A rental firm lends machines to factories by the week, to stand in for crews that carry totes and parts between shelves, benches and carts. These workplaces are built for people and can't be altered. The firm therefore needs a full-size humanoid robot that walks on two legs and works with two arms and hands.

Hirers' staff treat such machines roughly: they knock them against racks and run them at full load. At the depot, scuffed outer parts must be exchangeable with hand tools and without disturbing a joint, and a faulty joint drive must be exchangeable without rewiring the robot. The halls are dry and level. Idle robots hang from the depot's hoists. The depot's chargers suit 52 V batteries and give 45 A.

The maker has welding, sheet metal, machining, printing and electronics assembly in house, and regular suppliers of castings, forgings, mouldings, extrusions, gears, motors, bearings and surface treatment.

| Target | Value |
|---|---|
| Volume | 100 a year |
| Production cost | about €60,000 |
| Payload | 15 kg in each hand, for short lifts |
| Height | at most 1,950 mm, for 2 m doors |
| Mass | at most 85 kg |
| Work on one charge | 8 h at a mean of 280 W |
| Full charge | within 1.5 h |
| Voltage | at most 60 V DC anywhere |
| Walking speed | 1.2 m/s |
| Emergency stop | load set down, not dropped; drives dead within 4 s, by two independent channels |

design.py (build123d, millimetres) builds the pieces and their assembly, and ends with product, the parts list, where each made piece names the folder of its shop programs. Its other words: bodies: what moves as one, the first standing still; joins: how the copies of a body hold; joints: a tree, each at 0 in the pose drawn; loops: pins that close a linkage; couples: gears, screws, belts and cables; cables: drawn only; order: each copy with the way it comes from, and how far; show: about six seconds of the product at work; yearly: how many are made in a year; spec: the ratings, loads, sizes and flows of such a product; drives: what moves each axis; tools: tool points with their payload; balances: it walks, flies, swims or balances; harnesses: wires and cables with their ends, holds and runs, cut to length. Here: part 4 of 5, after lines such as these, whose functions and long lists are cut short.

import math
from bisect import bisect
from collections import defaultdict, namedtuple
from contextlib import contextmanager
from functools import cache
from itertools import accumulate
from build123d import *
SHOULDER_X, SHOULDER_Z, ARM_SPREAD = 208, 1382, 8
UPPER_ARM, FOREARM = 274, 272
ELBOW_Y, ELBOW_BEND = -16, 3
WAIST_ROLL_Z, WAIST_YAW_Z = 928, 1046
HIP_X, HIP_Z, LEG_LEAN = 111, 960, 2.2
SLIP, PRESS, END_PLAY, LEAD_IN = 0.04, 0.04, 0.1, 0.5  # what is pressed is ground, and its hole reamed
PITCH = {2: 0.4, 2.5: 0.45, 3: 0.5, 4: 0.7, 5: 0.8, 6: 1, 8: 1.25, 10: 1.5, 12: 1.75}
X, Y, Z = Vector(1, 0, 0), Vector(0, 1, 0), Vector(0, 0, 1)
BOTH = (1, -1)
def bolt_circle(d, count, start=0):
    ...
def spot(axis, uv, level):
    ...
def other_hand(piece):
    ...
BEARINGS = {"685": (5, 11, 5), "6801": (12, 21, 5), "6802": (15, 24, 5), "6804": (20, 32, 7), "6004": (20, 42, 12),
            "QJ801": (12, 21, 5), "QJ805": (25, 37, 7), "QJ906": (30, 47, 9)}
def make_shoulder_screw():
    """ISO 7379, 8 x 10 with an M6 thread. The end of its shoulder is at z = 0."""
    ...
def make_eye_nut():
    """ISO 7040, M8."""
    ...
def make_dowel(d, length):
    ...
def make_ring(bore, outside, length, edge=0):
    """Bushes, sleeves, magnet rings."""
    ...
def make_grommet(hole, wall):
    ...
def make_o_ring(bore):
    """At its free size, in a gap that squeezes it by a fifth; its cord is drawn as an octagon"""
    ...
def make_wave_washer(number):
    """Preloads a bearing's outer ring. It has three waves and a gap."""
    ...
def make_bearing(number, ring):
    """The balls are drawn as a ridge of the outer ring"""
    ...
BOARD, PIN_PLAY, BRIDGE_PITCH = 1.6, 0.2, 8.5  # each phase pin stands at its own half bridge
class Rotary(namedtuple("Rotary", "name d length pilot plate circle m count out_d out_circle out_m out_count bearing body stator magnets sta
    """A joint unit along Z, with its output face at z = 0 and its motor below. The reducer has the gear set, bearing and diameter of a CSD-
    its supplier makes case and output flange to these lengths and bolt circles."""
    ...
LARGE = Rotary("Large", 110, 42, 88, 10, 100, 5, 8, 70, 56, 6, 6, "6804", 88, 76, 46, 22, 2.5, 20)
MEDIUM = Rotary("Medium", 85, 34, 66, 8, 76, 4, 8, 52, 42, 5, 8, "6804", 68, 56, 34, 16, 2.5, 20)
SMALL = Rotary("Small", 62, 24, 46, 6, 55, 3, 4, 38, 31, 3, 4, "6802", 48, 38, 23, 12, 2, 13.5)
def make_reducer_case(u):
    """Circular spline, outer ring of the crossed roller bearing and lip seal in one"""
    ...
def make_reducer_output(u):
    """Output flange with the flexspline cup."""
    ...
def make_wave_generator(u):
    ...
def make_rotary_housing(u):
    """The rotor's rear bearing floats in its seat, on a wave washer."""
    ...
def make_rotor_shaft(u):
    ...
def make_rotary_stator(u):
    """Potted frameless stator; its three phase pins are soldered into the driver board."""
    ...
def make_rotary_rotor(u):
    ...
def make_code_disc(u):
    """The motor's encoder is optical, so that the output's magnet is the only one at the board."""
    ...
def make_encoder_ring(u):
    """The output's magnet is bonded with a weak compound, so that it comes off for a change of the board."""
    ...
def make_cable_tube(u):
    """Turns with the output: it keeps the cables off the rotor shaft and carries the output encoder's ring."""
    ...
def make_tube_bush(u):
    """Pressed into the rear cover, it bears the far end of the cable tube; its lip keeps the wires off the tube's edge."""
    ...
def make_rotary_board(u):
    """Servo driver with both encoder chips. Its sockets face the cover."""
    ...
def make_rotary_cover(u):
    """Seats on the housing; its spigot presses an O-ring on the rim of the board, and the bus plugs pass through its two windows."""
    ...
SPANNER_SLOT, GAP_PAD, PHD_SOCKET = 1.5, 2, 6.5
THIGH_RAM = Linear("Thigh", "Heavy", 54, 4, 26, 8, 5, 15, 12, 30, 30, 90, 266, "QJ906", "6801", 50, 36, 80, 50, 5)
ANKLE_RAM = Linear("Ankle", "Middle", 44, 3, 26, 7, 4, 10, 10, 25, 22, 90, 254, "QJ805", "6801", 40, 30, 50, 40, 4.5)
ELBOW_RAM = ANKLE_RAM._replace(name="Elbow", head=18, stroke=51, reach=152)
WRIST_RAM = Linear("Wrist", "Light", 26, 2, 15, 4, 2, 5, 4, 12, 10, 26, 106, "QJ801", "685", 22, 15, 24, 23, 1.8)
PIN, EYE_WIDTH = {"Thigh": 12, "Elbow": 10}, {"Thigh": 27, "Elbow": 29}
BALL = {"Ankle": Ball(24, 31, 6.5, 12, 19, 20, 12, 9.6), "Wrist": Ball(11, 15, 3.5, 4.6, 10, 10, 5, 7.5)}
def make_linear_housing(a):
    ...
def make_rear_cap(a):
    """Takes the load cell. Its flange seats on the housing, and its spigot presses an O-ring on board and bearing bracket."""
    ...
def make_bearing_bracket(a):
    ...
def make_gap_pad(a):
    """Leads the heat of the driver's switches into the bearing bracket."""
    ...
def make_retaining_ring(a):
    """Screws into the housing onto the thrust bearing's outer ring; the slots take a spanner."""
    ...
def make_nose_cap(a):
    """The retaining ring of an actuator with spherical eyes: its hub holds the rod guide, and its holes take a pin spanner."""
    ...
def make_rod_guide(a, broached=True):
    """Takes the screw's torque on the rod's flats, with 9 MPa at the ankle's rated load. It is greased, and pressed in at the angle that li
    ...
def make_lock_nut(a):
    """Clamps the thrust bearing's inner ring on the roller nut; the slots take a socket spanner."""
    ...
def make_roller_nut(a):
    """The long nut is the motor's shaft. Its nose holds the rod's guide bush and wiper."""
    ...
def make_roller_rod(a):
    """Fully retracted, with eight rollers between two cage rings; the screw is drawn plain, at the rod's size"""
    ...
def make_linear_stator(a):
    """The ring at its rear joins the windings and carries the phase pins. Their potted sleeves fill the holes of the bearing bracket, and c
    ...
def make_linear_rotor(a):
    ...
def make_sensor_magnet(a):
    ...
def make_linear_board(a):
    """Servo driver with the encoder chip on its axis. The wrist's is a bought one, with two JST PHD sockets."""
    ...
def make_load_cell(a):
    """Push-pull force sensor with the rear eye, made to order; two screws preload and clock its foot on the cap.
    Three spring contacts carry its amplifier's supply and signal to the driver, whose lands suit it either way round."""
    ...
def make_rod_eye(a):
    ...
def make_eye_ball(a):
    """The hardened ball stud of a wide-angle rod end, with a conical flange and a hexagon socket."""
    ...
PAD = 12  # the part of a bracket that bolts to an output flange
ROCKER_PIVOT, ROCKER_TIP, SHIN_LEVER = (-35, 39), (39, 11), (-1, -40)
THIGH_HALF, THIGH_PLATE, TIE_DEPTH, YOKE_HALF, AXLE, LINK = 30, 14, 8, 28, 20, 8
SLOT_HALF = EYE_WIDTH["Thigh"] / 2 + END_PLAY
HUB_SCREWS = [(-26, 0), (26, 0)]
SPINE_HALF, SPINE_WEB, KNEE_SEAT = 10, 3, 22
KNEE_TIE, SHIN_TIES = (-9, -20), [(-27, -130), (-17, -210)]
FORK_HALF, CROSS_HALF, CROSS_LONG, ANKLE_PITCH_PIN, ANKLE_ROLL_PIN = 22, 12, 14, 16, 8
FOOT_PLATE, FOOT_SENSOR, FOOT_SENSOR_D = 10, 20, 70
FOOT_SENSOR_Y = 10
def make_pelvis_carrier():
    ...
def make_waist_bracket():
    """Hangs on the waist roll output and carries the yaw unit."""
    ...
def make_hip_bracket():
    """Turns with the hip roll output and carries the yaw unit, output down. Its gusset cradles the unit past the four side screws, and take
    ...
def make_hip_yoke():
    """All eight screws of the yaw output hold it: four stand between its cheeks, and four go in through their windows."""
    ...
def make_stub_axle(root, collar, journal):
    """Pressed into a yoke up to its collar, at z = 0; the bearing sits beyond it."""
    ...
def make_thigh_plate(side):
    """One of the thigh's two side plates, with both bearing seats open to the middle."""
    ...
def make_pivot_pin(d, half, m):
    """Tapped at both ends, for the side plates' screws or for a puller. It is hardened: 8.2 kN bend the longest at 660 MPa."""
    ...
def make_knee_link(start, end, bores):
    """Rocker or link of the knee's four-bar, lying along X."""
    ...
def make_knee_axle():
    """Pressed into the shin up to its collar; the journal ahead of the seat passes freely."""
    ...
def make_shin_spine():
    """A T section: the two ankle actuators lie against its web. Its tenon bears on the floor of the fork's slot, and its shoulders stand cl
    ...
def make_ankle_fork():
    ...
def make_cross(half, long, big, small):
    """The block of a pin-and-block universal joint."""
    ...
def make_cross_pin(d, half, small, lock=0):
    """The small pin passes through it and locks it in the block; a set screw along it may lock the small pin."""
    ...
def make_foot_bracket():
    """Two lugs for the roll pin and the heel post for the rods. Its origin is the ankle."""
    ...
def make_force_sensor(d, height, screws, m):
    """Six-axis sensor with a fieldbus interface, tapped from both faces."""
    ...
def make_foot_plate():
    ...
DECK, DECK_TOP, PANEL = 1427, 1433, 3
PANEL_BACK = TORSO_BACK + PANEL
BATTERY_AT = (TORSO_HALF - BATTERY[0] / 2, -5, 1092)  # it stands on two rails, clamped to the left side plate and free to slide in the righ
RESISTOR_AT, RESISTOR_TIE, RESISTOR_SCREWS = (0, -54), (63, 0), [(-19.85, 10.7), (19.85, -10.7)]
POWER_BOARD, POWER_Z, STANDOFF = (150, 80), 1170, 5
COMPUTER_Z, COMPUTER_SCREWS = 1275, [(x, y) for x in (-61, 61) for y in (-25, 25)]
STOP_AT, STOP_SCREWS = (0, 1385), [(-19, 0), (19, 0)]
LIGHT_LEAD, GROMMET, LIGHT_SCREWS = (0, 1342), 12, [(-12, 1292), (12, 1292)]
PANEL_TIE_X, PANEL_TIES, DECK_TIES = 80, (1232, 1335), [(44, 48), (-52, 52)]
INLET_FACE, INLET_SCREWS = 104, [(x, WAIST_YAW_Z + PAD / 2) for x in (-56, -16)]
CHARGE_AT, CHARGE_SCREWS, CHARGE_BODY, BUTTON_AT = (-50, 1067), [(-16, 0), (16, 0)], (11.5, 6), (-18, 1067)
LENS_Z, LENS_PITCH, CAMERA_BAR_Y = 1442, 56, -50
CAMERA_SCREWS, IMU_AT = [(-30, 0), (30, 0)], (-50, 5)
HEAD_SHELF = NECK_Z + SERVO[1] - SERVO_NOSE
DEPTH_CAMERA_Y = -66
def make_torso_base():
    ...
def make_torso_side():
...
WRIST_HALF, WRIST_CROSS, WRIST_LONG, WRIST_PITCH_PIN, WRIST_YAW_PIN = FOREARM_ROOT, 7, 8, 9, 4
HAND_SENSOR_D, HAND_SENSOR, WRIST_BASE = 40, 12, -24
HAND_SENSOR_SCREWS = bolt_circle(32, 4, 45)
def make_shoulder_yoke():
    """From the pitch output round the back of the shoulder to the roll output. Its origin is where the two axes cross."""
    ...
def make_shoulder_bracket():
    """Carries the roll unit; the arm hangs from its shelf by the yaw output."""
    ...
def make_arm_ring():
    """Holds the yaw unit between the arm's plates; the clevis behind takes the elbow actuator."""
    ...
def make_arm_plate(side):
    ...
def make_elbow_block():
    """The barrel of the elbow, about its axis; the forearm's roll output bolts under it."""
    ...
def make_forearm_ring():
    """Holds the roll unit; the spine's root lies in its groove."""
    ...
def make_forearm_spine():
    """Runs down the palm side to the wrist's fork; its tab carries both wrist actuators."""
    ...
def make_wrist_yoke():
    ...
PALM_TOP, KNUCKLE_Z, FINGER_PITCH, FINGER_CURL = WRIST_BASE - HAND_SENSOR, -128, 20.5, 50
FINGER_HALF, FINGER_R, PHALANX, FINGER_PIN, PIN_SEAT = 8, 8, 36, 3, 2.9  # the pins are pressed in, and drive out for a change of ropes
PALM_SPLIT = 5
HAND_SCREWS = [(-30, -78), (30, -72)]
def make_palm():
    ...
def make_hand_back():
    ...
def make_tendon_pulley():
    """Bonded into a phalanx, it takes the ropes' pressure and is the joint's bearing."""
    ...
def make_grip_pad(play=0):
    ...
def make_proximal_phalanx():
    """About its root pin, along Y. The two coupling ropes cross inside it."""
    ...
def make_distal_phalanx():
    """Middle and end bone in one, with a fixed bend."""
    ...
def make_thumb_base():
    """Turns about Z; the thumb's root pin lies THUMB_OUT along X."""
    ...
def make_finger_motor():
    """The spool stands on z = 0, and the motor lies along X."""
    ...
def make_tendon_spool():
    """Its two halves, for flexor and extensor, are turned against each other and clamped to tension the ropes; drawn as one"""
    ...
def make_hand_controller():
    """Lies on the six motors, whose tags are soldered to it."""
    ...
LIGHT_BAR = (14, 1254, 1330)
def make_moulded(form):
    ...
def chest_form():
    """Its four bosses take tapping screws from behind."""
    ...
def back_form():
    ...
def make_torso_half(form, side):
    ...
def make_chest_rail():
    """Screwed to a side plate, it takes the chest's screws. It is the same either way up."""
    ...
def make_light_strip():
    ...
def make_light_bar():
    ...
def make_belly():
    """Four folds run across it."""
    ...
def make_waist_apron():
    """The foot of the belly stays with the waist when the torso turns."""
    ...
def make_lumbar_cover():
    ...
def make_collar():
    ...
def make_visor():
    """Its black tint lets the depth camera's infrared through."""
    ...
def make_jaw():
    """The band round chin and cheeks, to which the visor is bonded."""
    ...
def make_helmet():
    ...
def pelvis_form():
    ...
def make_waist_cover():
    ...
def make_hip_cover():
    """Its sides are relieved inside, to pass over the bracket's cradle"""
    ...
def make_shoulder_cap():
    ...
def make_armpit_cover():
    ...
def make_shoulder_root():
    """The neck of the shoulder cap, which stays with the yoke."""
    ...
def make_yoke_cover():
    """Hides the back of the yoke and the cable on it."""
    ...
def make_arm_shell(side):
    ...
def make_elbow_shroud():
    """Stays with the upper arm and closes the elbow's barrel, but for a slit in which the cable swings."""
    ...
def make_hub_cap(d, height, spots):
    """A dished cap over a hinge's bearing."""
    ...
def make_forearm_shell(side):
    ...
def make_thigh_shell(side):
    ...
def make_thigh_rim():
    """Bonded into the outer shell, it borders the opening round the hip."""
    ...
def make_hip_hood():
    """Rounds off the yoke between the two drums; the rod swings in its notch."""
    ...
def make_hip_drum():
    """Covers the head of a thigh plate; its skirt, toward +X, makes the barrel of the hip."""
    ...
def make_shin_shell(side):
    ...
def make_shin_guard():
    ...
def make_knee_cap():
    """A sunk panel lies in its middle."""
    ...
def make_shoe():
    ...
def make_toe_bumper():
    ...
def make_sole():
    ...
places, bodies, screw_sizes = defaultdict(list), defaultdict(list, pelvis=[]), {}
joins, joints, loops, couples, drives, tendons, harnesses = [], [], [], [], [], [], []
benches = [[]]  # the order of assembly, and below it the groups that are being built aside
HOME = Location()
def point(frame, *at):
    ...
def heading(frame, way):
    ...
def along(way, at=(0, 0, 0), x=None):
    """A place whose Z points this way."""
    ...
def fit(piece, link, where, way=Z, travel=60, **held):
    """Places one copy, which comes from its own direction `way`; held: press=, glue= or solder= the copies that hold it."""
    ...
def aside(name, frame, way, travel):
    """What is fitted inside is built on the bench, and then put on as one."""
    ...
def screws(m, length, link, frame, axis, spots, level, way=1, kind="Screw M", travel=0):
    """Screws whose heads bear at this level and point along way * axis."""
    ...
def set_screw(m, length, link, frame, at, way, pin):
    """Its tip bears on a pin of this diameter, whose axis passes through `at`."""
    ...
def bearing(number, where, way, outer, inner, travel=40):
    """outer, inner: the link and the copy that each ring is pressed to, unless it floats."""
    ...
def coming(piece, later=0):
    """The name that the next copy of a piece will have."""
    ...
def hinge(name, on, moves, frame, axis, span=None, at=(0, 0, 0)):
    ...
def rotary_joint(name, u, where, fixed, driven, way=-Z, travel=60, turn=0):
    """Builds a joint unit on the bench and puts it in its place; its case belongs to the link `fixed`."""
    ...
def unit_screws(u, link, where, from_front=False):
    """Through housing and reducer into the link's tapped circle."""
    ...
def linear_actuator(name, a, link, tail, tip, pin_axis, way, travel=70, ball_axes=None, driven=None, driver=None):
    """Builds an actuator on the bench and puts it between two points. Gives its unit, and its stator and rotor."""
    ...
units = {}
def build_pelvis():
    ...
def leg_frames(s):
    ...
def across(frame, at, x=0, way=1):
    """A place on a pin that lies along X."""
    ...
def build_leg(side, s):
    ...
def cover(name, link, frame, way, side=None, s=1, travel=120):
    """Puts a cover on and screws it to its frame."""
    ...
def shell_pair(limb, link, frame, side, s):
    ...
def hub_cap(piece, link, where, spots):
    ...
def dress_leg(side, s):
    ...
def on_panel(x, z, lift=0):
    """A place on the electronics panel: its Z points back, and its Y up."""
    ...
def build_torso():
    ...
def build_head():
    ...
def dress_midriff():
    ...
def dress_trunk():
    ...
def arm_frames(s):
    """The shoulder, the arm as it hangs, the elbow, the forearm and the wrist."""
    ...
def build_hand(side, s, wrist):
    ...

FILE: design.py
def build_forearm(side, s):
    _, _, elbow, plain, wrist = arm_frames(s)
    frame, end = (f * Rot(0, 0, 90 - 90 * s) for f in (plain, wrist))
    block_link, forearm, cross, hand = (f"{side} {n}" for n in ("elbow block", "forearm", "wrist cross", "hand"))
    hinge(f"{side} forearm roll", block_link, forearm, plain, Z * s, (-90, 90), (0, 0, -FOREARM_DROP))
    hinge(f"{side} wrist pitch", forearm, cross, end, Y, (-45, 45))
    hinge(f"{side} wrist yaw", cross, hand, wrist, -X, (-45, 45))
    where = frame * Pos(0, 0, -FOREARM_DROP) * Rot(0, 0, 90)
    with aside(forearm, frame, -Z, 30):
        fit("Forearm ring", forearm, frame)
        units[f"{side} forearm roll"] = rotary_joint(f"{side} forearm roll", SMALL, where, forearm, block_link, Z)
        unit_screws(SMALL, forearm, where, from_front=True)
        spine = fit("Forearm spine", forearm, frame, -X)
        screws(4, 12, forearm, frame, X, FOREARM_SPINE_SCREWS, -38, -1)
        for w in BOTH:
            fit("Bush 9x5", forearm, end * along(Y * w, (0, w * (WRIST_CROSS + END_PLAY), 0)), press=spine)
        fit("Wrist cross", cross, end * Rot(0, 0, 90), -Z)
        fit("Wrist cross pin", cross, end * along(Y, x=Z), press=coming("Wrist cross", -1))
        with aside(hand, end, -Z, 40):
            build_hand(side, s, wrist)
            fit("Wrist yoke", hand, end)
            screws(3, 8, hand, end, Z, HAND_SENSOR_SCREWS, WRIST_BASE + 3)
        fit("Dowel 4x24", hand, end * along(-X, (11, 0, 0)), travel=30)
        set_screw(2, 3, hand, end, (WRIST_LOCK, 0, 0), Y, WRIST_YAW_PIN)
        for w, which, axis, other in ((1, "first", "pitch", "yaw"), (-1, "second", "yaw", "pitch")):
            name, y = f"{side} {which} wrist actuator", w * WRIST_RAM_Y
            units[name], motor = linear_actuator(name, WRIST_RAM, forearm, point(frame, WRIST_ANCHOR[0], y, WRIST_ANCHOR[1]), point(end, WRIST_LEVER[0], y, 0),
                                                 heading(frame, Y), heading(frame, Y * w), ball_axes=(heading(frame, Y * w),) * 2, driven=hand)
            # Both actuators work both axes; the ratings hold with the hand in line, and fall to 0.7 of that at 45 degrees
            drives.append({"joint": f"{side} wrist {axis}", "by": motor, "rated": 13.5, "peak": 20, "speed": 540, "with": f"{side} wrist {other}"})
    screws(SMALL.out_m, 12, block_link, where, Z, SMALL.output, 6)


def build_arm(side, s):
    shoulder, arm, elbow, forearm, wrist = arm_frames(s)
    yoke, roll, upper, lower = (f"{side} {n}" for n in ("shoulder yoke", "shoulder", "upper arm", "elbow block"))
    flipped = shoulder * Rot(0, 90 - 90 * s, 0)
    hinge(f"{side} shoulder roll", yoke, roll, arm, Y * -s, (-5 - ARM_SPREAD, 90 - ARM_SPREAD), (0, ROLL_FACE, 0))
    hinge(f"{side} arm yaw", roll, upper, arm, Z * s, (-90, 90), (0, 0, -ARM_YAW_DROP))
    hinge(f"{side} elbow", upper, lower, elbow, -X, (-5 - ELBOW_BEND, 145 - ELBOW_BEND))
    fit("Shoulder yoke", yoke, flipped, X)
    screws(MEDIUM.out_m, 14, yoke, flipped, X, MEDIUM.output, YOKE_ROOT + 4.5)
    with aside(f"{side} arm", arm, -Y, 130):
        ring = fit("Arm ring", upper, arm)
        where = arm * Pos(0, 0, -ARM_YAW_DROP) * Rot(0, 0, 180)
        units[f"{side} arm yaw"] = rotary_joint(f"{side} arm yaw", MEDIUM, where, upper, roll, Z)
        unit_screws(MEDIUM, upper, where, from_front=True)
        fit("Shoulder bracket", roll, arm)
        screws(MEDIUM.out_m, 14, roll, arm, Z, SHELF_SCREWS, 4.5 - ARM_YAW_DROP)
        where = arm * along(Y, (0, ROLL_FACE, 0), -Z)
        units[f"{side} shoulder roll"] = rotary_joint(f"{side} shoulder roll", MEDIUM, where, roll, yoke, travel=80, turn=s * ARM_SPREAD)
        unit_screws(MEDIUM, roll, where)
        name = f"{side} elbow actuator"
        units[name], motor = linear_actuator(name, ELBOW_RAM, upper, point(arm, 0, *ELBOW_ANCHOR), point(elbow, 0, *ELBOW_LEVER), heading(arm, X),
                                             heading(arm, -Z), driven=lower)
        # The ratings hold at the longest lever, 26 at 60 degrees; a level forearm lifts the payload between 10 and 120 degrees only
        drives.append({"joint": f"{side} elbow", "by": motor, "rated": 52, "peak": 104, "speed": 570})
        fit("Dowel 10x45", upper, across(arm, ELBOW_ANCHOR, -22.5))
        set_screw(3, 4, upper, arm, (ANCHOR_LOCK, *ELBOW_ANCHOR), Y, PIN["Elbow"])
        with aside(f"{side} lower arm", elbow, -Z, 60):
            barrel = fit("Elbow block", lower, elbow)
            stubs = [fit("Elbow stub axle", lower, across(elbow, (0, 0), w * ELBOW_HALF, w), press=barrel) for w in BOTH]
            build_forearm(side, s)
        fit("Dowel 10x70", lower, across(elbow, ELBOW_LEVER, -35), travel=80)
        set_screw(4, 5, lower, elbow, (ELBOW_LOCK, *ELBOW_LEVER), Y, PIN["Elbow"])
        for w, stub in zip(BOTH, stubs):
            with aside(f"{side} arm plate {'A' if w > 0 else 'B'}", arm, X * w, 20):
                plate = fit("Arm plate A" if w > 0 else "Arm plate B", upper, arm)
                bearing("6804", across(arm, ELBOW, w * ARM_HALF, w), -Z, (upper, plate), (lower, stub))
            for at in ARM_RING_PINS:  # 6.5 across when free; drawn as they sit and without their slit
                fit("Spring pin", upper, across(arm, at, w * (ARM_HALF - 6), w), travel=16, press=[plate, ring])
            screws(5, 10, upper, arm, X, ARM_RING_SCREWS, w * (ARM_HALF + ARM_SCREW_GRIP), w)
            hub_cap("Outer elbow cap" if w == s else "Inner elbow cap", upper, arm * along(X * w, (w * (ARM_HALF + ARM_HUB), *ELBOW), Y), CHEEK_SCREWS)
        fit("Elbow shroud", upper, arm, -Y)
        for w in BOTH:
            screws(2.9, 13, upper, arm, X, [SHROUD_SCREW], w * (ARM_HALF + ARM_PLATE), w, "Tapping screw ")
        wire_arm(side, s)
        fit(f"{side.title()} hand back", f"{side} hand", wrist, X * s, 20)
        screws(2.9, 9.5, f"{side} hand", wrist, X, HAND_SCREWS, s * (PALM_SPLIT + 2.5), s, "Tapping screw ")
        shell_pair("arm", upper, arm, side, s)
        shell_pair("forearm", f"{side} forearm", forearm, side, s)
        cover("armpit cover", roll, arm, X * -s, side, s, 50)
    screws(MEDIUM.out_m, 14, yoke, flipped, Y, MEDIUM.output, ROLL_FACE + 4.5)
    wire_shoulder(side, s)
    cover("shoulder cap", roll, arm, Z, side, s)
    fit(f"{side.title()} shoulder root", yoke, shoulder, -Y, 120)
    screws(3, 16, yoke, flipped, Y, [ROOT_SCREW], -38, -1)
    cover("Yoke cover", yoke, flipped, Y)


SIDES = (("left", 1), ("right", -1))


# ---------------------------------------------------------------- Wiring
End = namedtuple("End", "words at")  # an end or a hold of a harness, and where its free cable begins
PLUG_BACK, USB_PLUG = 17, 22
POWER_PLUGS = {"J1": (-45, -24), "J2": (-12, -27), "J3": (12, -27), "J4": (28, -27), "J5": (44, -27), "J6": (60, -27),
               "J7": (-20.5, 29), "J8": (-56, 30), "J9": (-42, 30), "J10": (24, 30), "J11": (37, 30), "J12": (54, 30), "J13": (-25, -27)}
BRANCHES = {"J2": "LLEG", "J3": "RLEG", "J4": "WAIST", "J5": "LARM", "J6": "RARM"}
STOP_LINES = ("LOOP", "ARMED", "SEEN1", "SEEN2", "MIDV", "BUSV")  # the computer's reset contact, both stop contacts, and the volts behind each switch
LEG_BUS, ARM_BUS, FOREARM_BUS, WRIST_BUS, SENSOR_BUS = (16, 26, 8), (20, 26, 3), (24, 26, 2), (24, 28, 2), (26, 26, 0.05)  # AWG of supply and data, and steady amps
MICRO_FIT_PLUS = {"amps": 13, "mm2": 1.35}  # the contacts of the bus plugs
# Where the wire gets thinner, the driver has a fuse before its outlet. That outlet is a Nano-Fit, for AWG26 and up, which takes no bus plug
FUSED, FUSED_DRIVERS = "VOUT>VBUS", ("Small driver board", "End driver board")

def latest():
    return benches[-1][-1]["put"][-1]


def behind(unit, ref, out=0, side=0):
    """A point beyond the back of a driver's plug, and `side` further from the unit's axis."""
    u, r = unit.size, (unit.size.plug_r + side) * (-1 if ref == "J1" else 1)
    return point(unit.frame, r, 0, u.back - PLUG_BACK - out) if isinstance(u, Rotary) else point(unit.frame, 0, r, u.board - PLUG_BACK - out)


def plug(unit, ref):
    if unit.size is WRIST_RAM:
        return socket(unit.board, "JST PHD 2x2", unit.frame, (0, WRIST_RAM.plug_r * (-1 if ref == "J1" else 1), WRIST_RAM.board - PHD_SOCKET), -Z, X)
    kind = {} if ref == "J2" and unit.board.startswith(FUSED_DRIVERS) else {"keyed": "by coloured sleeves", **MICRO_FIT_PLUS}
    return End({"board": unit.board, "ref": ref, "fitted_in_place": True, **kind}, behind(unit, ref))


def power_plug(ref):
    contacts = MICRO_FIT_PLUS if ref in (*BRANCHES, "J13") else {}
    return End({"board": "Power board-1", "ref": ref, "keyed": "by coloured sleeves", **contacts}, point(on_panel(0, POWER_Z, STANDOFF), *POWER_PLUGS[ref], PLUG_BACK))


def socket(copy, by, frame, at, out, row):
    return End({"on": copy, "by": by, "at": point(frame, *at), "out": heading(frame, out), "row": heading(frame, row)},
               point(frame, *(Vector(at) + out * USB_PLUG * (by == "USB-C"))))


def tie(copy, frame, at, way):
    return End({"tie": copy, "at": point(frame, *at), "along": heading(frame, way)}, point(frame, *at))


def led(frame, *spots):
    return [point(frame, *at) for at in spots]


def through(unit, ref, lane=(0, 0)):
    """From a rotary unit's plug round into its cable tube, and on to its output face."""
    return [behind(unit, ref, 11, -unit.size.plug_r / 2), *led(unit.frame, (*lane, unit.size.back - 14), (*lane, -4))]


def harness(name, way, slack=0, wires=(), cable=None, cover=None, after=None):
    """One run from end to end. Each stretch between two holds is cut to the length of its way; the longest takes the slack, unless each has its own."""
    holds, run, spans, last = {}, ["a"], [[0]], way[0].at
    for station in way[1:]:
        at = station.at if isinstance(station, End) else station
        spans[-1][0], last = spans[-1][0] + math.dist(last, at), at
        if isinstance(station, End) and station is not way[-1]:
            holds[f"tie {len(spans)}"] = station.words
            spans.append([0])
        elif station is not way[-1]:
            spans[-1].append(at)
    for span, more in zip(spans, slack) if isinstance(slack, tuple) else [(max(spans), slack)]:
        span[0] += more
    if any("CANH" in net for net, *_ in wires):  # a bus is twisted, as a star quad; so it is under a braid
        cover = cover or "twisted"
    for (length, *spots), end in zip(spans, [*holds, "b"]):
        run += [5 * math.ceil(length / 5 + 0.4), *spots, end]
    harnesses.append({"name": name, "after": after or latest(), "ends": {"a": way[0].words, "b": way[-1].words}, "holds": holds,
                      "runs": [{"via": run, "cover": cover} if cover else run],
                      "wires": [[net, f"a.{pin}", f"b.{pin}", size, amps] for pin, (net, size, amps) in enumerate(wires, 1)],
                      "cables": [{**cable, "from": "a", "to": "b"}] if cable else []})


def bus(rating, branch=None, supply="VBUS"):
    power, data, amps = rating
    nets = [f"{branch}_{net}>{net}" if branch and net != "GND" else net for net in (supply, "GND", "CANH", "CANL")]
    return list(zip(nets, (f"AWG{power} silicone red", f"AWG{power} silicone black", f"AWG{data} silicone yellow", f"AWG{data} silicone green"), (amps, amps, 0.05, 0.05)))


def wire_waist():
    yaw, roll = units["waist yaw"], units["waist roll"]
    harness("Waist yaw to roll", [plug(yaw, "J2"), *led(HOME, (18, 6, 934), (8, 28, WAIST_ROLL_Z - 4)), *through(roll, "J2", (0, -4.5))[::-1], plug(roll, "J2")], 0, bus(ARM_BUS))


def wire_hip(side, s):
    roll, yaw, far = units[f"{side} hip roll"], units[f"{side} hip yaw"], "J2" if s > 0 else "J1"
    over = led(leg_frames(s)[0], (0, 42, 12), (0, 38, 36), (0, 27, 40))
    harness(f"{side.title()} hip roll to yaw", [plug(roll, far), *through(roll, far), *over, plug(yaw, "J2")], 5, bus(LEG_BUS))


def laid_with(name, end):
    """A harness is threaded together with an earlier one, and this end of it is plugged now."""
    end.words["after"] = latest()
    return next(h["after"] for h in harnesses if h["name"] == name)


def wire_leg(side, s):
    _, thigh, shin, _, floor = leg_frames(s)
    yaw, knee, pitch, outer, inner = (units[f"{side} {n}"] for n in ("hip yaw", "knee actuator", "hip pitch actuator", "outer ankle actuator", "inner ankle actuator"))
    plate, sensor = coming("Thigh plate A" if s > 0 else "Thigh plate B", -1), coming("Foot force sensor", -1)
    lower_cell, upper_cell, spine = coming("Thigh load cell", -2), coming("Thigh load cell", -1), coming("Shin spine", -1)
    way = [plug(yaw, "J1"), *through(yaw, "J1"), *led(thigh, (0, 2, 55), (0, 8, 15), (0, 32, 24), (0, 56, 20)), tie(upper_cell, thigh, (0, 63, -7), -Z), plug(knee, "J1")]
    harness(f"{side.title()} hip yaw to knee", way, (30, -3), bus(LEG_BUS), after=laid_with(f"{side.title()} hip roll to yaw", way[-1]))
    for name, way, slack in (
        ("knee to hip pitch", [plug(knee, "J2"), *led(thigh, (s * 6, 28, -21), (s * 18, 16, -30)), tie(plate, thigh, (s * 26.5, 27, -110), Z),
                               tie(plate, thigh, (s * 26.5, 24, -232), Z), *led(thigh, (s * 18, -2, -296), (s * 5, -15, -298)), plug(pitch, "J2")], 0),
        ("hip pitch to ankle", [plug(pitch, "J1"), tie(lower_cell, thigh, (0, -50, -310), -Z), *led(shin, (s * 4, -46, 30), (s * 20, -38, 8), (s * 17, -14, 4)),
                                tie(spine, shin, (s * (SPINE_HALF + 3.2), *KNEE_TIE), Vector(0, -0.28, -0.96)), point(shin, s * 24, -26, -48), plug(outer, "J2")], (-3, 42, 0)),
        ("ankle to ankle", [plug(outer, "J1"), *led(shin, (s * 27, 18, -58), (0, 36, -64), (-s * 27, 18, -58)), plug(inner, "J1")], 0),
    ):
        harness(f"{side.title()} {name}", way, slack, bus(LEG_BUS))
    harness(f"{side.title()} foot sensor", [plug(inner, "J2"), *led(shin, (-s * 29, -27, -64), (-s * 24, -42, -68), (-s * 18, -48, -90), (-s * 14, -41, -110)),
                                            *(tie(spine, shin, (-s * (SPINE_HALF + 1.5), y - 11, z), -Z) for y, z in SHIN_TIES),
                                            *led(shin, (-s * 16, 2, -245), (-s * 26, 8, -300), (-s * 29, -4, -350)),
                                            *led(floor, (-s * 24, -34, 52), (-s * 6, -44, 27)), socket(sensor, "lead", floor, (0, FOOT_SENSOR_Y - FOOT_SENSOR_D / 2, 23), -Y, X)],
            25, bus(SENSOR_BUS, supply=FUSED))


def wire_arm(side, s):
    _, arm, elbow, plain, wrist = arm_frames(s)
    forearm = plain * Rot(0, 0, 90 - 90 * s)
    roll, yaw, ram, small, first, second = (units[f"{side} {n}"] for n in ("shoulder roll", "arm yaw", "elbow actuator", "forearm roll", "first wrist actuator",
                                                                           "second wrist actuator"))
    sensor, controller, level = coming("Wrist force sensor", -1), coming("Hand controller", -1), PALM_TOP - FOREARM
    for name, way, slack, rating in (
        ("shoulder roll to yaw", [plug(roll, "J2"), *led(arm, (0, -54, -28), (0, -50, -45), (0, -28, -48), (0, -8, -48)), *through(yaw, "J1")[::-1], plug(yaw, "J1")], 0, ARM_BUS),
        ("arm yaw to elbow", [plug(yaw, "J2"), *led(arm, (-23, 4, -151), (-32, 20, -149), (-33, 40, -130), (-21, 46, -122)), plug(ram, "J2")], 0, ARM_BUS),
        ("elbow to forearm", [plug(ram, "J1"), *led(arm, (21, 46, -122), (33, 40, -130)), tie(coming("Arm plate A", -1), arm, (ARM_HALF - 2.2, 20, -162), Vector(0, -0.6, -0.8)),
                              *led(arm, (18, -2, -198), (3, -11, -226), (0, -12, -245)), *led(elbow, (0, 0, -4), (0, 13, -32)), *through(small, "J1")[::-1], plug(small, "J1")], 5, ARM_BUS),
        ("forearm to wrist", [plug(small, "J2"), point(forearm, 3, 17, -147), plug(first, "J1")], 0, FOREARM_BUS),
        ("wrist to wrist", [plug(first, "J2"), *led(forearm, (28, 16, -150), (29, 0, -139), (28, -16, -150)), plug(second, "J2")], 0, WRIST_BUS),
        ("wrist sensor", [plug(second, "J1"), *led(forearm, (3, -18, -152), (-8, -18, -151)), tie(coming("Forearm spine", -1), forearm, (-13, -FOREARM_HALF - 1.6, -190), -Z),
                          *led(forearm, (-10, -18, -265), (-27, -10, -287), (-31, -2, level + 6)), socket(sensor, "lead", forearm, (-HAND_SENSOR_D / 2, 0, level + 4), -X, Y)], 15, WRIST_BUS),
        ("hand", [socket(sensor, "lead", forearm, (3, 0, level), -Z, Y), socket(controller, "JST PHD 2x2", forearm, (BOARD + 2.5, 0, -65 - FOREARM), Z, Y)], -5, WRIST_BUS),
    ):
        harness(f"{side.title()} {name}", way, slack, bus(rating, supply=FUSED if name == "forearm to wrist" else "VBUS"))


def wire_shoulder(side, s):
    pitch, roll, front = units[f"{side} shoulder pitch"], units[f"{side} shoulder roll"], "J2" if s > 0 else "J1"
    yoke = led(arm_frames(s)[0], (-57 * s, 4, 0), (-53 * s, 18, 0), (-52 * s, 42, 0), (-42 * s, 56, 0), (-10 * s, 56, 0))
    harness(f"{side.title()} shoulder pitch to roll", [plug(pitch, front), *through(pitch, front), *yoke, *through(roll, "J1")[::-1], plug(roll, "J1")], 0, bus(ARM_BUS))


def wire_trunk():
    def leaving(ref, up):
        x, y, z = power_plug(ref).at
        return [power_plug(ref), [x, y + 10, z + 10 * up]]

    def spine(start, x, y, *bow):
        """Under the battery, and down a lane of its own in the waist yaw unit."""
        return led(HOME, (start, 102, 1100), (start, 70, 1076), *bow, (x, y, WAIST_YAW_Z + PAD), (x, y, 958))

    def on(copy, by, at, out, row=X):
        return socket(copy, by, HOME, at, out, row)

    def panel_tie(x, level, lift):
        return tie("Electronics panel-1", HOME, (x, PANEL_BACK + lift, PANEL_TIES[level]), Z)

    def deck_tie(k):
        return tie("Shoulder deck-1", HOME, (*DECK_TIES[k], DECK_TOP + 1.6), Y)

    def pair(amps):
        return [("+12V", "AWG26 red", amps), ("GND", "AWG26 black", amps)]

    yaw = units["waist yaw"]
    harness("Battery", [on("Battery-1", "lead", (76, 55, BATTERY_AT[2]), -Z), *led(HOME, (74, 62, 1070), (56, 84, 1072)), End(power_plug("J1").words, [45, 90, 1112])], 0,
            [("GND", "AWG12 silicone black", 12), ("VBAT", "AWG12 silicone red", 12)])
    harness("Charge socket", [on("Battery-1", "lead", (CHARGE_AT[0], 40, BATTERY_AT[2]), -Z), [CHARGE_AT[0], 48, CHARGE_AT[1] + 5],
                              on("Charge socket-1", "solder", spot(Y, CHARGE_AT, INLET_FACE - 16), -Y)], 0,
            [("CHARGE-", "AWG10 silicone black", 45), ("CHARGE+", "AWG10 silicone red", 45)])
    harness("Power button", [on("Battery-1", "JST XH 2", (-36, 26, BATTERY_AT[2]), -Z), *led(HOME, (-34, 34, 1070), (BUTTON_AT[0], 66, BUTTON_AT[1])),
                             on("Power button-1", "lead", spot(Y, BUTTON_AT, INLET_FACE - 19), -Y)], 0, [("WAKE", "AWG26 white", 0.01), ("GND", "AWG26 black", 0.01)])
    harness("Brake resistor", [*leaving("J13", -1), *led(HOME, (34, 102, 1100), (38, 72, 1072), (58, 40, 1060)), tie("Torso base-1", HOME, (*RESISTOR_TIE, WAIST_YAW_Z + 7.2), -Y),
                               [52, -44, 1064], on("Brake resistor-1", "lead", (25, RESISTOR_AT[1], WAIST_YAW_Z + PAD + 8), X, Y)], 0,
            [("BRAKE+", "AWG20 silicone red", 2), ("BRAKE-", "AWG20 silicone black", 2)])
    feed = leaving("J4", -1)
    harness("Waist feed", [*feed, *spine(-26, 0, -4.5, (-20, 6, 1074), (-7, -5, 1074)), behind(yaw, "J1", 11, -10), plug(yaw, "J1")], 0, bus(ARM_BUS, "WAIST"), after=laid_with("Waist yaw to roll", feed[0]))
    for (side, s), leg, arm in zip(SIDES, ("J2", "J3"), ("J5", "J6")):
        near = "J1" if s > 0 else "J2"
        harness(f"{side.title()} leg feed", [*leaving(leg, -1), *spine(12 * s, 3 * s, 2, (5 * s, 14, 1076)),
                                             [3 * s, 8, 936], *([3 * s, y, WAIST_ROLL_Z + 2] for y in (45, 148)),
                                             *led(HOME, (18 * s, 164, 948), (76 * s, 166, HIP_Z)),
                                             plug(units[f"{side} hip roll"], near)], 5, bus(LEG_BUS, BRANCHES[leg]))
        harness(f"{side.title()} arm feed", [*leaving(arm, 1), [60 * s, 108, 1180], *(panel_tie(s * PANEL_TIE_X, k, 2.8) for k in (0, 1)),
                                             *led(HOME, (86 * s, 86, 1385), (85 * s, 68, 1402), (48 * s, 40, 1390), (46 * s, 24, SHOULDER_Z)),
                                             plug(units[f"{side} shoulder pitch"], near)], 0, bus(ARM_BUS, BRANCHES[arm]))
    harness("Computer", [*leaving("J7", 1), *led(HOME, (0, 110, 1212), (-24, 97, 1216)), on("Computer-1", "Micro-Fit 2x9", (-30, 94, COMPUTER_Z - 36), -Z)], -10,
            [("VAUX", "AWG22 red", 0.8), ("GND", "AWG22 black", 0.8), *((f"{b}_{net}", f"AWG26 {c}", 0.05) for b in BRANCHES.values() for net, c in (("CANH", "yellow"), ("CANL", "green"))),
             *((net, "AWG28 orange", 0.01) for net in STOP_LINES)])
    harness("Stop button", [*leaving("J8", 1), [68, 100, 1245], panel_tie(PANEL_TIE_X - 10, 1, 2.6), *led(HOME, (58, 96, 1352), (10, 102, 1350)), on("Stop button-1", "lead", (0, 100, STOP_AT[1] - 13), -Z)], 0,
            [(net, f"AWG24 {colour}", 0.01) for net, colour in (("STOP1", "orange"), ("ARMED", "brown"), ("STOP2", "violet"), ("ARMED", "brown"))], cover="braid")
    for k, (ref, s) in enumerate((("J9", 1), ("J10", -1)), 1):
        harness(f"Fan {k}", [*leaving(ref, 1), panel_tie(s * (PANEL_TIE_X - 10), 0, 1.6), [s * (PANEL_TIE_X - 10), 82, 1305], on(f"Fan-{k}", "lead", (50 * s, 84, 1360), -Z)], 0, pair(0.1))
    harness("Light bar", [*leaving("J11", 1), *led(HOME, (-70, 94, 1240), (-68, 86, 1322), (-14, 86, 1338), (0, 74, LIGHT_LEAD[1]), (0, -80, 1343)),
                          on("Light bar-1", "lead", (0, -94, LIGHT_BAR[2]), Z)], 0, pair(0.1))
    neck = [("+24V", "AWG24 silicone red", 1), *bus((24, 26, 1))[1:]]
    harness("Neck feed", [*leaving("J12", 1), *led(HOME, (-77, 98, 1250), (-77, 92, 1400), (-40, 74, 1442), (-4, 62, 1455)), on("Neck servo-1", "JST PH 4", (0, 44, 1455), Y)], 0,
            [*neck[:2], *bus((24, 26, 1), "WAIST")[2:]], cover="braid")
    harness("Neck yaw to pitch", [on("Neck servo-1", "JST PH 4", (17, 24, 1452), X, Y), *led(HOME, (33, 22, 1462), (22, 22, 1492), (4, 24, 1525), (4, 36, 1556), (4, 36, 1572)),
                                  on("Neck servo-2", "JST PH 4", (4, 17, 1578), Y)], 28, neck, cover="braid")
    usb = {"kind": "USB flex cable, black", "d": 2.8, "amps": 0.6}
    harness("Depth camera", [on("Computer-1", "USB-C", (-27, 95, COMPUTER_Z + 36), Z), *led(HOME, (-27, 96, 1400), (-27, 68, 1438), (-28, 10, 1440), (-22, -22, 1448), (-3, -35, 1475),
                                                                                           (0, -28, 1500), (-3, 0, 1530), (-6, 22, 1560), (-10, 27, 1600), (-8, 22, 1632), (0, -10, 1638)),
                             on("Depth camera-1", "USB-C", (0, DEPTH_CAMERA_Y + 12, HEAD_SHELF + 20), Y)], 9, cable=usb)
    harness("Camera bar", [on("Computer-1", "USB-C", (27, 95, COMPUTER_Z + 36), Z), *led(HOME, (27, 96, 1400), (38, 72, 1434)), deck_tie(0),
                           on("Camera bar-1", "USB-C", (48, CAMERA_BAR_Y + 8, LENS_Z), Y)], 0, cable=usb)
    harness("Inertial unit", [on("Computer-1", "JST GH 4", (-45, 95, COMPUTER_Z + 36), Z), *led(HOME, (-66, 100, 1350), (-72, 96, 1405), (-56, 70, 1434)), deck_tie(1),
                              on("Inertial unit-1", "JST GH 4", (IMU_AT[0], IMU_AT[1] + 16, DECK_TOP + 6), Y)], 0,
            [(net, f"AWG28 {colour}", 0.1) for net, colour in (("+5V", "red"), ("GND", "black"), ("TX>RX", "white"), ("RX>TX", "blue"))])


# ---------------------------------------------------------------- The list of pieces
AL6061, AL7075, STEEL, NYLON, ABS, ACETAL = "aluminium 6061-T6", "aluminium 7075-T6", "alloy steel 42CrMo4", "PA12", "ABS", "acetal (POM)"
ANODISED, YELLOW, MATT, GLOSS = "black anodised aluminium", "#f7dc1e paint", "#2b2c31 paint", "#0b0c12 paint"
DYED = "#24252a plastic"
RING_PITCH = 0.75


def made(name, material, finish, **more):
    return name, {"folder": name.lower().replace(" ", "_"), "material": material, "finish": finish, **more}


def bought(name, what, finish=None, material=None, grams=None, **more):
    return name, {"bought": what, **({"finish": finish, "material": material, "grams": grams} if finish else {}), **more}


def thread(male, d, start, end, pitch=None):
    return {"male": male, "d": d, "pitch": pitch or PITCH[d], "from": [0, 0, start], "to": [0, 0, end]}


def ball_thread(name):
    b = BALL[name]
    return thread(True, b.m, -b.height, -b.height - b.stud)


def female(m, axis, spots, start, end):
    return [{"male": False, "d": m, "pitch": PITCH[m], "from": list(spot(axis, p, start)), "to": list(spot(axis, p, end))} for p in spots]


def copies(name, piece):
    return [where * piece for where in places[name]]


build_pelvis()
for side, s in SIDES:
    build_leg(side, s)
    wire_leg(side, s)
    dress_leg(side, s)
build_torso()
build_head()
wire_trunk()
dress_midriff()
for side, s in SIDES:
    build_arm(side, s)
dress_trunk()

REST = {drive["joint"]: 0 for drive in drives}


def pose(seconds, both=None, **single):
    move = {f"{side} {name}": value for name, value in (both or {}).items() for side, _ in SIDES}
    return {"move": {**REST, **move, **{name.replace("_", " "): value for name, value in single.items()}}, "seconds": seconds}


def grip(curl):
    return {finger: curl - FINGER_CURL for finger in ("index", "middle", "ring", "little")} | {"thumb turn": -50, "thumb": min(curl, 45) - FINGER_CURL}


CROUCH = {"hip pitch": 42, "knee": 78, "ankle pitch": 36, "hip roll": 5, "ankle roll": -5}
CARRY = {"shoulder pitch": 15, "elbow": 80, "forearm roll": 70, "wrist pitch": 10, **grip(65)}

if __name__ == "__main__":
    assembly = Compound(children=[
        *copies("Large reducer case", make_reducer_case(LARGE)),  # Large reducer case
        *copies("Large flexspline", make_reducer_output(LARGE)),  # Large flexspline
        *copies("Large wave generator", make_wave_generator(LARGE)),  # Large wave generator
        *copies("Large stator", make_rotary_stator(LARGE)),  # Large stator
        *copies("Large rotor", make_rotary_rotor(LARGE)),  # Large rotor
        *copies("Large housing", make_rotary_housing(LARGE)),  # Large housing
        *copies("Large rotor shaft", make_rotor_shaft(LARGE)),  # Large rotor shaft
        *copies("Large cable tube", make_cable_tube(LARGE)),  # Large cable tube
        *copies("Large driver board", make_rotary_board(LARGE)),  # Large driver board
        *copies("Large rear cover", make_rotary_cover(LARGE)),  # Large rear cover
        *copies("Medium reducer case", make_reducer_case(MEDIUM)),  # Medium reducer case
        *copies("Medium flexspline", make_reducer_output(MEDIUM)),  # Medium flexspline
        *copies("Medium wave generator", make_wave_generator(MEDIUM)),  # Medium wave generator
        *copies("Medium stator", make_rotary_stator(MEDIUM)),  # Medium stator
        *copies("Medium rotor", make_rotary_rotor(MEDIUM)),  # Medium rotor
        *copies("Medium housing", make_rotary_housing(MEDIUM)),  # Medium housing
        *copies("Medium rotor shaft", make_rotor_shaft(MEDIUM)),  # Medium rotor shaft
        *copies("Medium cable tube", make_cable_tube(MEDIUM)),  # Medium cable tube
        *copies("Medium driver board", make_rotary_board(MEDIUM)),  # Medium driver board
        *copies("Medium rear cover", make_rotary_cover(MEDIUM)),  # Medium rear cover
        *copies("Small reducer case", make_reducer_case(SMALL)),  # Small reducer case
        *copies("Small flexspline", make_reducer_output(SMALL)),  # Small flexspline
        *copies("Small wave generator", make_wave_generator(SMALL)),  # Small wave generator
        *copies("Small stator", make_rotary_stator(SMALL)),  # Small stator
        *copies("Small rotor", make_rotary_rotor(SMALL)),  # Small rotor
        *copies("Small housing", make_rotary_housing(SMALL)),  # Small housing
        *copies("Small rotor shaft", make_rotor_shaft(SMALL)),  # Small rotor shaft
        *copies("Small cable tube", make_cable_tube(SMALL)),  # Small cable tube
        *copies("Small driver board", make_rotary_board(SMALL)),  # Small driver board
        *copies("Small rear cover", make_rotary_cover(SMALL)),  # Small rear cover
        *copies("Code disc 20", make_code_disc(LARGE)),  # Code disc 20
        *copies("Encoder ring 16", make_encoder_ring(LARGE)),  # Encoder ring 16
        *copies("Code disc 15", make_code_disc(SMALL)),  # Code disc 15
        *copies("Encoder ring 11", make_encoder_ring(SMALL)),  # Encoder ring 11
        *copies("Tube bush 16", make_tube_bush(LARGE)),  # Tube bush 16
        *copies("Tube bush 11", make_tube_bush(SMALL)),  # Tube bush 11
        *copies("Wave washer 6804", make_wave_washer("6804")),  # Wave washer 6804
        *copies("Wave washer 6802", make_wave_washer("6802")),  # Wave washer 6802
        *copies("O-ring 75", make_o_ring(LARGE.room)),  # O-ring 75
        *copies("O-ring 55", make_o_ring(MEDIUM.room)),  # O-ring 55
        *copies("O-ring 37", make_o_ring(SMALL.room)),  # O-ring 37
        *copies("O-ring 48", make_o_ring(THIGH_RAM.room)),  # O-ring 48
        *copies("O-ring 38", make_o_ring(ANKLE_RAM.room)),  # O-ring 38
        *copies("O-ring 20", make_o_ring(WRIST_RAM.room)),  # O-ring 20
        *copies("Heavy stator", make_linear_stator(THIGH_RAM)),  # Heavy stator
        *copies("Heavy rotor", make_linear_rotor(THIGH_RAM)),  # Heavy rotor
        *copies("Heavy lock nut", make_lock_nut(THIGH_RAM)),  # Heavy lock nut
        *copies("Heavy retaining ring", make_retaining_ring(THIGH_RAM)),  # Heavy retaining ring
        *copies("Heavy bearing bracket", make_bearing_bracket(THIGH_RAM)),  # Heavy bearing bracket
        *copies("Heavy rear cap", make_rear_cap(THIGH_RAM)),  # Heavy rear cap
        *copies("Middle stator", make_linear_stator(ANKLE_RAM)),  # Middle stator
        *copies("Middle rotor", make_linear_rotor(ANKLE_RAM)),  # Middle rotor
        *copies("Middle lock nut", make_lock_nut(ANKLE_RAM)),  # Middle lock nut
        *copies("Middle retaining ring", make_retaining_ring(ELBOW_RAM)),  # Middle retaining ring
        *copies("Middle nose cap", make_nose_cap(ANKLE_RAM)),  # Middle nose cap
        *copies("Middle rod guide", make_rod_guide(ANKLE_RAM)),  # Middle rod guide
        *copies("Middle bearing bracket", make_bearing_bracket(ANKLE_RAM)),  # Middle bearing bracket
        *copies("Middle rear cap", make_rear_cap(ANKLE_RAM)),  # Middle rear cap
        *copies("Light stator", make_linear_stator(WRIST_RAM)),  # Light stator
        *copies("Light rotor", make_linear_rotor(WRIST_RAM)),  # Light rotor
        *copies("Light lock nut", make_lock_nut(WRIST_RAM)),  # Light lock nut
        *copies("Light nose cap", make_nose_cap(WRIST_RAM)),  # Light nose cap
        *copies("Light rod guide", make_rod_guide(WRIST_RAM)),  # Light rod guide
        *copies("Light bearing bracket", make_bearing_bracket(WRIST_RAM)),  # Light bearing bracket
        *copies("Light rear cap", make_rear_cap(WRIST_RAM)),  # Light rear cap
        *copies("Thigh actuator housing", make_linear_housing(THIGH_RAM)),  # Thigh actuator housing
        *copies("Thigh roller nut", make_roller_nut(THIGH_RAM)),  # Thigh roller nut
        *copies("Thigh roller rod", make_roller_rod(THIGH_RAM)),  # Thigh roller rod
        *copies("Thigh load cell", make_load_cell(THIGH_RAM)),  # Thigh load cell
        *copies("Thigh rod eye", make_rod_eye(THIGH_RAM)),  # Thigh rod eye
        *copies("Ankle actuator housing", make_linear_housing(ANKLE_RAM)),  # Ankle actuator housing
        *copies("Ankle roller nut", make_roller_nut(ANKLE_RAM)),  # Ankle roller nut
        *copies("Ankle roller rod", make_roller_rod(ANKLE_RAM)),  # Ankle roller rod
        *copies("Ankle load cell", make_load_cell(ANKLE_RAM)),  # Ankle load cell
        *copies("Ankle rod eye", make_rod_eye(ANKLE_RAM)),  # Ankle rod eye
        *copies("Ankle load cell ball", make_eye_ball(ANKLE_RAM)),  # Ankle load cell ball
        *copies("Ankle rod eye ball", make_eye_ball(ANKLE_RAM)),  # Ankle rod eye ball
        *copies("Elbow actuator housing", make_linear_housing(ELBOW_RAM)),  # Elbow actuator housing
        *copies("Elbow roller nut", make_roller_nut(ELBOW_RAM)),  # Elbow roller nut
        *copies("Elbow roller rod", make_roller_rod(ELBOW_RAM)),  # Elbow roller rod
        *copies("Elbow load cell", make_load_cell(ELBOW_RAM)),  # Elbow load cell
        *copies("Elbow rod eye", make_rod_eye(ELBOW_RAM)),  # Elbow rod eye
        *copies("Wrist actuator housing", make_linear_housing(WRIST_RAM)),  # Wrist actuator housing
        *copies("Wrist roller nut", make_roller_nut(WRIST_RAM)),  # Wrist roller nut
        *copies("Wrist roller rod", make_roller_rod(WRIST_RAM)),  # Wrist roller rod
        *copies("Wrist load cell", make_load_cell(WRIST_RAM)),  # Wrist load cell
        *copies("Wrist rod eye", make_rod_eye(WRIST_RAM)),  # Wrist rod eye
        *copies("Wrist load cell ball", make_eye_ball(WRIST_RAM)),  # Wrist load cell ball
        *copies("Wrist rod eye ball", make_eye_ball(WRIST_RAM)),  # Wrist rod eye ball
        *copies("Sensor magnet 6", make_sensor_magnet(THIGH_RAM)),  # Sensor magnet 6
        *copies("Sensor magnet 2.5", make_sensor_magnet(WRIST_RAM)),  # Sensor magnet 2.5
        *copies("Heavy driver board", make_linear_board(THIGH_RAM)),  # Heavy driver board
        *copies("Actuator driver board", make_linear_board(ANKLE_RAM)),  # Actuator driver board
        *copies("End driver board", make_linear_board(ANKLE_RAM)),  # End driver board
        *copies("Heavy gap pad", make_gap_pad(THIGH_RAM)),  # Heavy gap pad
        *copies("Middle gap pad", make_gap_pad(ANKLE_RAM)),  # Middle gap pad
        *copies("Wrist driver", make_linear_board(WRIST_RAM)),  # Wrist driver
        *copies("Bearing 685 outer ring", make_bearing("685", "outer")),  # Bearing 685 outer ring
        *copies("Bearing 685 inner ring", make_bearing("685", "inner")),  # Bearing 685 inner ring
        *copies("Bearing 6801 outer ring", make_bearing("6801", "outer")),  # Bearing 6801 outer ring
        *copies("Bearing 6801 inner ring", make_bearing("6801", "inner")),  # Bearing 6801 inner ring
        *copies("Bearing 6802 outer ring", make_bearing("6802", "outer")),  # Bearing 6802 outer ring
        *copies("Bearing 6802 inner ring", make_bearing("6802", "inner")),  # Bearing 6802 inner ring
        *copies("Bearing 6804 outer ring", make_bearing("6804", "outer")),  # Bearing 6804 outer ring
        *copies("Bearing 6804 inner ring", make_bearing("6804", "inner")),  # Bearing 6804 inner ring
        *copies("Bearing 6004 outer ring", make_bearing("6004", "outer")),  # Bearing 6004 outer ring
        *copies("Bearing 6004 inner ring", make_bearing("6004", "inner")),  # Bearing 6004 inner ring
        *copies("Bearing QJ801 outer ring", make_bearing("QJ801", "outer")),  # Bearing QJ801 outer ring
        *copies("Bearing QJ801 inner ring", make_bearing("QJ801", "inner")),  # Bearing QJ801 inner ring
        *copies("Bearing QJ805 outer ring", make_bearing("QJ805", "outer")),  # Bearing QJ805 outer ring
        *copies("Bearing QJ805 inner ring", make_bearing("QJ805", "inner")),  # Bearing QJ805 inner ring
        *copies("Bearing QJ906 outer ring", make_bearing("QJ906", "outer")),  # Bearing QJ906 outer ring
        *copies("Bearing QJ906 inner ring", make_bearing("QJ906", "inner")),  # Bearing QJ906 inner ring
        *copies("Pelvis carrier", make_pelvis_carrier()),  # Pelvis carrier
        *copies("Waist bracket", make_waist_bracket()),  # Waist bracket
        *copies("Hip bracket", make_hip_bracket()),  # Hip bracket
        *copies("Hip yoke", make_hip_yoke()),  # Hip yoke
        *copies("Shin spine", make_shin_spine()),  # Shin spine
        *copies("Ankle fork", make_ankle_fork()),  # Ankle fork
        *copies("Foot bracket", make_foot_bracket()),  # Foot bracket
        *copies("Foot plate", make_foot_plate()),  # Foot plate
        *copies("Hip stub axle", make_stub_axle(14, THIGH_HALF - YOKE_HALF, BEARINGS["6004"][2])),  # Hip stub axle
        *copies("Thigh plate A", make_thigh_plate(1)),  # Thigh plate A
        *copies("Thigh plate B", make_thigh_plate(-1)),  # Thigh plate B
        *copies("Thigh tie pin", make_pivot_pin(PIN["Thigh"], THIGH_HALF + TIE_DEPTH, 6)),  # Thigh tie pin
        *copies("Link pin", make_pivot_pin(PIN["Thigh"], SLOT_HALF + LINK - 0.2, 4)),  # Link pin
        *copies("Rocker pin", make_pivot_pin(PIN["Thigh"], SLOT_HALF + 2 * LINK - 0.1, 4)),  # Rocker pin
        *copies("Anchor sleeve", make_ring(PIN["Thigh"] + 0.1, 17, THIGH_HALF - SLOT_HALF, 0.3)),  # Anchor sleeve
        *copies("Rocker sleeve", make_ring(PIN["Thigh"] + 0.1, 17, 2 * (SLOT_HALF + LINK), 0.3)),  # Rocker sleeve
        *copies("Knee spacer", make_ring(AXLE + 0.1, 24, THIGH_HALF - SPINE_HALF, 0.3)),  # Knee spacer
        *copies("Knee rocker", make_knee_link(ROCKER_PIVOT, ROCKER_TIP, (14, 12))),  # Knee rocker
        *copies("Knee link", make_knee_link(ROCKER_TIP, SHIN_LEVER, (14, 12))),  # Knee link
        *copies("Knee axle", make_knee_axle()),  # Knee axle
        *copies("Ankle cross", make_cross(CROSS_HALF, CROSS_LONG, ANKLE_PITCH_PIN, ANKLE_ROLL_PIN)),  # Ankle cross
        *copies("Ankle cross pin", make_cross_pin(ANKLE_PITCH_PIN, FORK_HALF, ANKLE_ROLL_PIN, 5)),  # Ankle cross pin
        *copies("Foot force sensor", make_force_sensor(FOOT_SENSOR_D, FOOT_SENSOR, bolt_circle(58, 4, 45), 6)),  # Foot force sensor
        *copies("Torso base", make_torso_base()),  # Torso base
        *copies("Torso side", make_torso_side()),  # Torso side
        *copies("Shoulder yoke", make_shoulder_yoke()),  # Shoulder yoke
        *copies("Shoulder bracket", make_shoulder_bracket()),  # Shoulder bracket
        *copies("Arm ring", make_arm_ring()),  # Arm ring
        *copies("Elbow block", make_elbow_block()),  # Elbow block
        *copies("Forearm ring", make_forearm_ring()),  # Forearm ring
        *copies("Forearm spine", make_forearm_spine()),  # Forearm spine
        *copies("Neck fork", make_neck_fork()),  # Neck fork
        *copies("Wrist yoke", make_wrist_yoke()),  # Wrist yoke
        *copies("Shoulder deck", make_shoulder_deck()),  # Shoulder deck
        *copies("Electronics panel", make_electronics_panel()),  # Electronics panel
        *copies("Head plate", make_head_plate()),  # Head plate
        *copies("Arm plate A", make_arm_plate(1)),  # Arm plate A
        *copies("Arm plate B", make_arm_plate(-1)),  # Arm plate B
        *copies("Elbow stub axle", make_stub_axle(14, ARM_HALF - ELBOW_HALF, BEARINGS["6804"][2])),  # Elbow stub axle
        *copies("Wrist cross", make_cross(WRIST_CROSS, WRIST_LONG, WRIST_PITCH_PIN - PRESS, WRIST_YAW_PIN + SLIP)),  # Wrist cross
        *copies("Wrist cross pin", make_cross_pin(WRIST_PITCH_PIN, WRIST_HALF, WRIST_YAW_PIN + 0.2)),  # Wrist cross pin
        *copies("Wrist force sensor", make_force_sensor(HAND_SENSOR_D, HAND_SENSOR, HAND_SENSOR_SCREWS, 3)),  # Wrist force sensor
        *copies("Battery", make_battery()),  # Battery
        *copies("Battery rail", make_battery_rail()),  # Battery rail
        *copies("Shoulder screw", make_shoulder_screw()),  # Shoulder screw
        *copies("Brake resistor", make_brake_resistor()),  # Brake resistor
        *copies("Power board", make_power_board()),  # Power board
        *copies("Board spacer", make_ring(3.2, 6, STANDOFF)),  # Board spacer
        *copies("Computer", make_computer()),  # Computer
        *copies("Inlet bracket", make_inlet_bracket()),  # Inlet bracket
        *copies("Charge socket", make_charge_socket()),  # Charge socket
        *copies("Power button", make_power_button()),  # Power button
        *copies("Nut M8", make_eye_nut()),  # Nut M8
        *copies("Grommet 12", make_grommet(GROMMET, PANEL)),  # Grommet 12
        *copies("Spring pin", make_ring(3.6, 6 + PRESS, 10, 0.5)),  # Spring pin
        *copies("Fan", make_fan()),  # Fan
        *copies("Stop button", make_stop_button()),  # Stop button
        *copies("Lifting eye", make_lifting_eye()),  # Lifting eye
        *copies("Camera bar", make_camera_bar()),  # Camera bar
        *copies("Depth camera", make_depth_camera()),  # Depth camera
        *copies("Inertial unit", make_inertial_unit()),  # Inertial unit
        *copies("Light bar", make_light_bar()),  # Light bar
        *copies("Neck servo", make_servo_case()),  # Neck servo
        *copies("Neck servo horn", make_servo_output()),  # Neck servo horn
        *copies("Finger motor", make_finger_motor()),  # Finger motor
        *copies("Tendon spool", make_tendon_spool()),  # Tendon spool
        *copies("Tendon pulley", make_tendon_pulley()),  # Tendon pulley
        *copies("Grip pad", make_grip_pad()),  # Grip pad
        *copies("Hand controller", make_hand_controller()),  # Hand controller

        *copies("Knuckle pin", make_dowel(FINGER_PIN, 86)),  # Knuckle pin
        *copies("Finger pin", make_dowel(FINGER_PIN, 16)),  # Finger pin
        *copies("Thumb pin", make_dowel(FINGER_PIN, 22)),  # Thumb pin
        *copies("Thumb base pin", make_dowel(FINGER_PIN, 24)),  # Thumb base pin
        *copies("Chest rail", make_chest_rail()),  # Chest rail
        *copies("Belly", make_belly()),  # Belly
        *copies("Lumbar cover", make_lumbar_cover()),  # Lumbar cover
        *copies("Light strip", make_light_strip()),  # Light strip
        *copies("Jaw", make_jaw()),  # Jaw
        *copies("Helmet", make_helmet()),  # Helmet
        *copies("Waist cover", make_waist_cover()),  # Waist cover
        *copies("Hip cover", make_hip_cover()),  # Hip cover
        *copies("Yoke cover", make_yoke_cover()),  # Yoke cover
        *copies("Knee cap", make_knee_cap()),  # Knee cap
        *copies("Shin guard", make_shin_guard()),  # Shin guard
        *copies("Waist apron", make_waist_apron()),  # Waist apron
        *copies("Elbow shroud", make_elbow_shroud()),  # Elbow shroud
        *copies("Hip hood", make_hip_hood()),  # Hip hood
        *copies("Shoe", make_shoe()),  # Shoe
        *copies("Proximal phalanx", make_proximal_phalanx()),  # Proximal phalanx
        *copies("Distal phalanx", make_distal_phalanx()),  # Distal phalanx
        *copies("Thumb base", make_thumb_base()),  # Thumb base
        *copies("Chest", make_torso_half(chest_form(), -1)),  # Chest
        *copies("Back cover", make_torso_half(back_form(), 1)),  # Back cover
        *copies("Pelvis cover", make_moulded(pelvis_form())),  # Pelvis cover
        *copies("Collar half", make_collar()),  # Collar half
        *copies("Visor", make_visor()),  # Visor
        *copies("Sole", make_sole()),  # Sole
        *copies("Toe bumper", make_toe_bumper()),  # Toe bumper
        *copies("Hip drum A", make_hip_drum()),  # Hip drum A
        *copies("Hip drum B", other_hand(make_hip_drum())),  # Hip drum B
        *copies("Knee hub cap", make_hub_cap(66, 6, HUB_SCREWS)),  # Knee hub cap
        *copies("Outer elbow cap", make_hub_cap(74, 10, CHEEK_SCREWS)),  # Outer elbow cap
        *copies("Inner elbow cap", make_hub_cap(74, 10, CHEEK_SCREWS)),  # Inner elbow cap
        *copies("Left palm", make_palm()),  # Left palm
        *copies("Right palm", other_hand(make_palm())),  # Right palm
        *copies("Left hand back", make_hand_back()),  # Left hand back
        *copies("Right hand back", other_hand(make_hand_back())),  # Right hand back
        *copies("Left shoulder cap", make_shoulder_cap()),  # Left shoulder cap
        *copies("Right shoulder cap", other_hand(make_shoulder_cap())),  # Right shoulder cap
        *copies("Left armpit cover", make_armpit_cover()),  # Left armpit cover
        *copies("Right armpit cover", other_hand(make_armpit_cover())),  # Right armpit cover
        *copies("Left shoulder root", make_shoulder_root()),  # Left shoulder root
        *copies("Right shoulder root", other_hand(make_shoulder_root())),  # Right shoulder root
        *copies("Left thigh rim", make_thigh_rim()),  # Left thigh rim
        *copies("Right thigh rim", other_hand(make_thigh_rim())),  # Right thigh rim
        *copies("Left outer arm shell", make_arm_shell(1)),  # Left outer arm shell
        *copies("Right outer arm shell", other_hand(make_arm_shell(1))),  # Right outer arm shell
        *copies("Left inner arm shell", make_arm_shell(-1)),  # Left inner arm shell
        *copies("Right inner arm shell", other_hand(make_arm_shell(-1))),  # Right inner arm shell
        *copies("Left outer forearm shell", make_forearm_shell(1)),  # Left outer forearm shell
        *copies("Right outer forearm shell", other_hand(make_forearm_shell(1))),  # Right outer forearm shell
        *copies("Left inner forearm shell", make_forearm_shell(-1)),  # Left inner forearm shell
        *copies("Right inner forearm shell", other_hand(make_forearm_shell(-1))),  # Right inner forearm shell
        *copies("Left outer thigh shell", make_thigh_shell(1)),  # Left outer thigh shell
        *copies("Right outer thigh shell", other_hand(make_thigh_shell(1))),  # Right outer thigh shell
        *copies("Left inner thigh shell", make_thigh_shell(-1)),  # Left inner thigh shell
        *copies("Right inner thigh shell", other_hand(make_thigh_shell(-1))),  # Right inner thigh shell
        *copies("Left outer shin shell", make_shin_shell(1)),  # Left outer shin shell
        *copies("Right outer shin shell", other_hand(make_shin_shell(1))),  # Right outer shin shell
        *copies("Left inner shin shell", make_shin_shell(-1)),  # Left inner shin shell
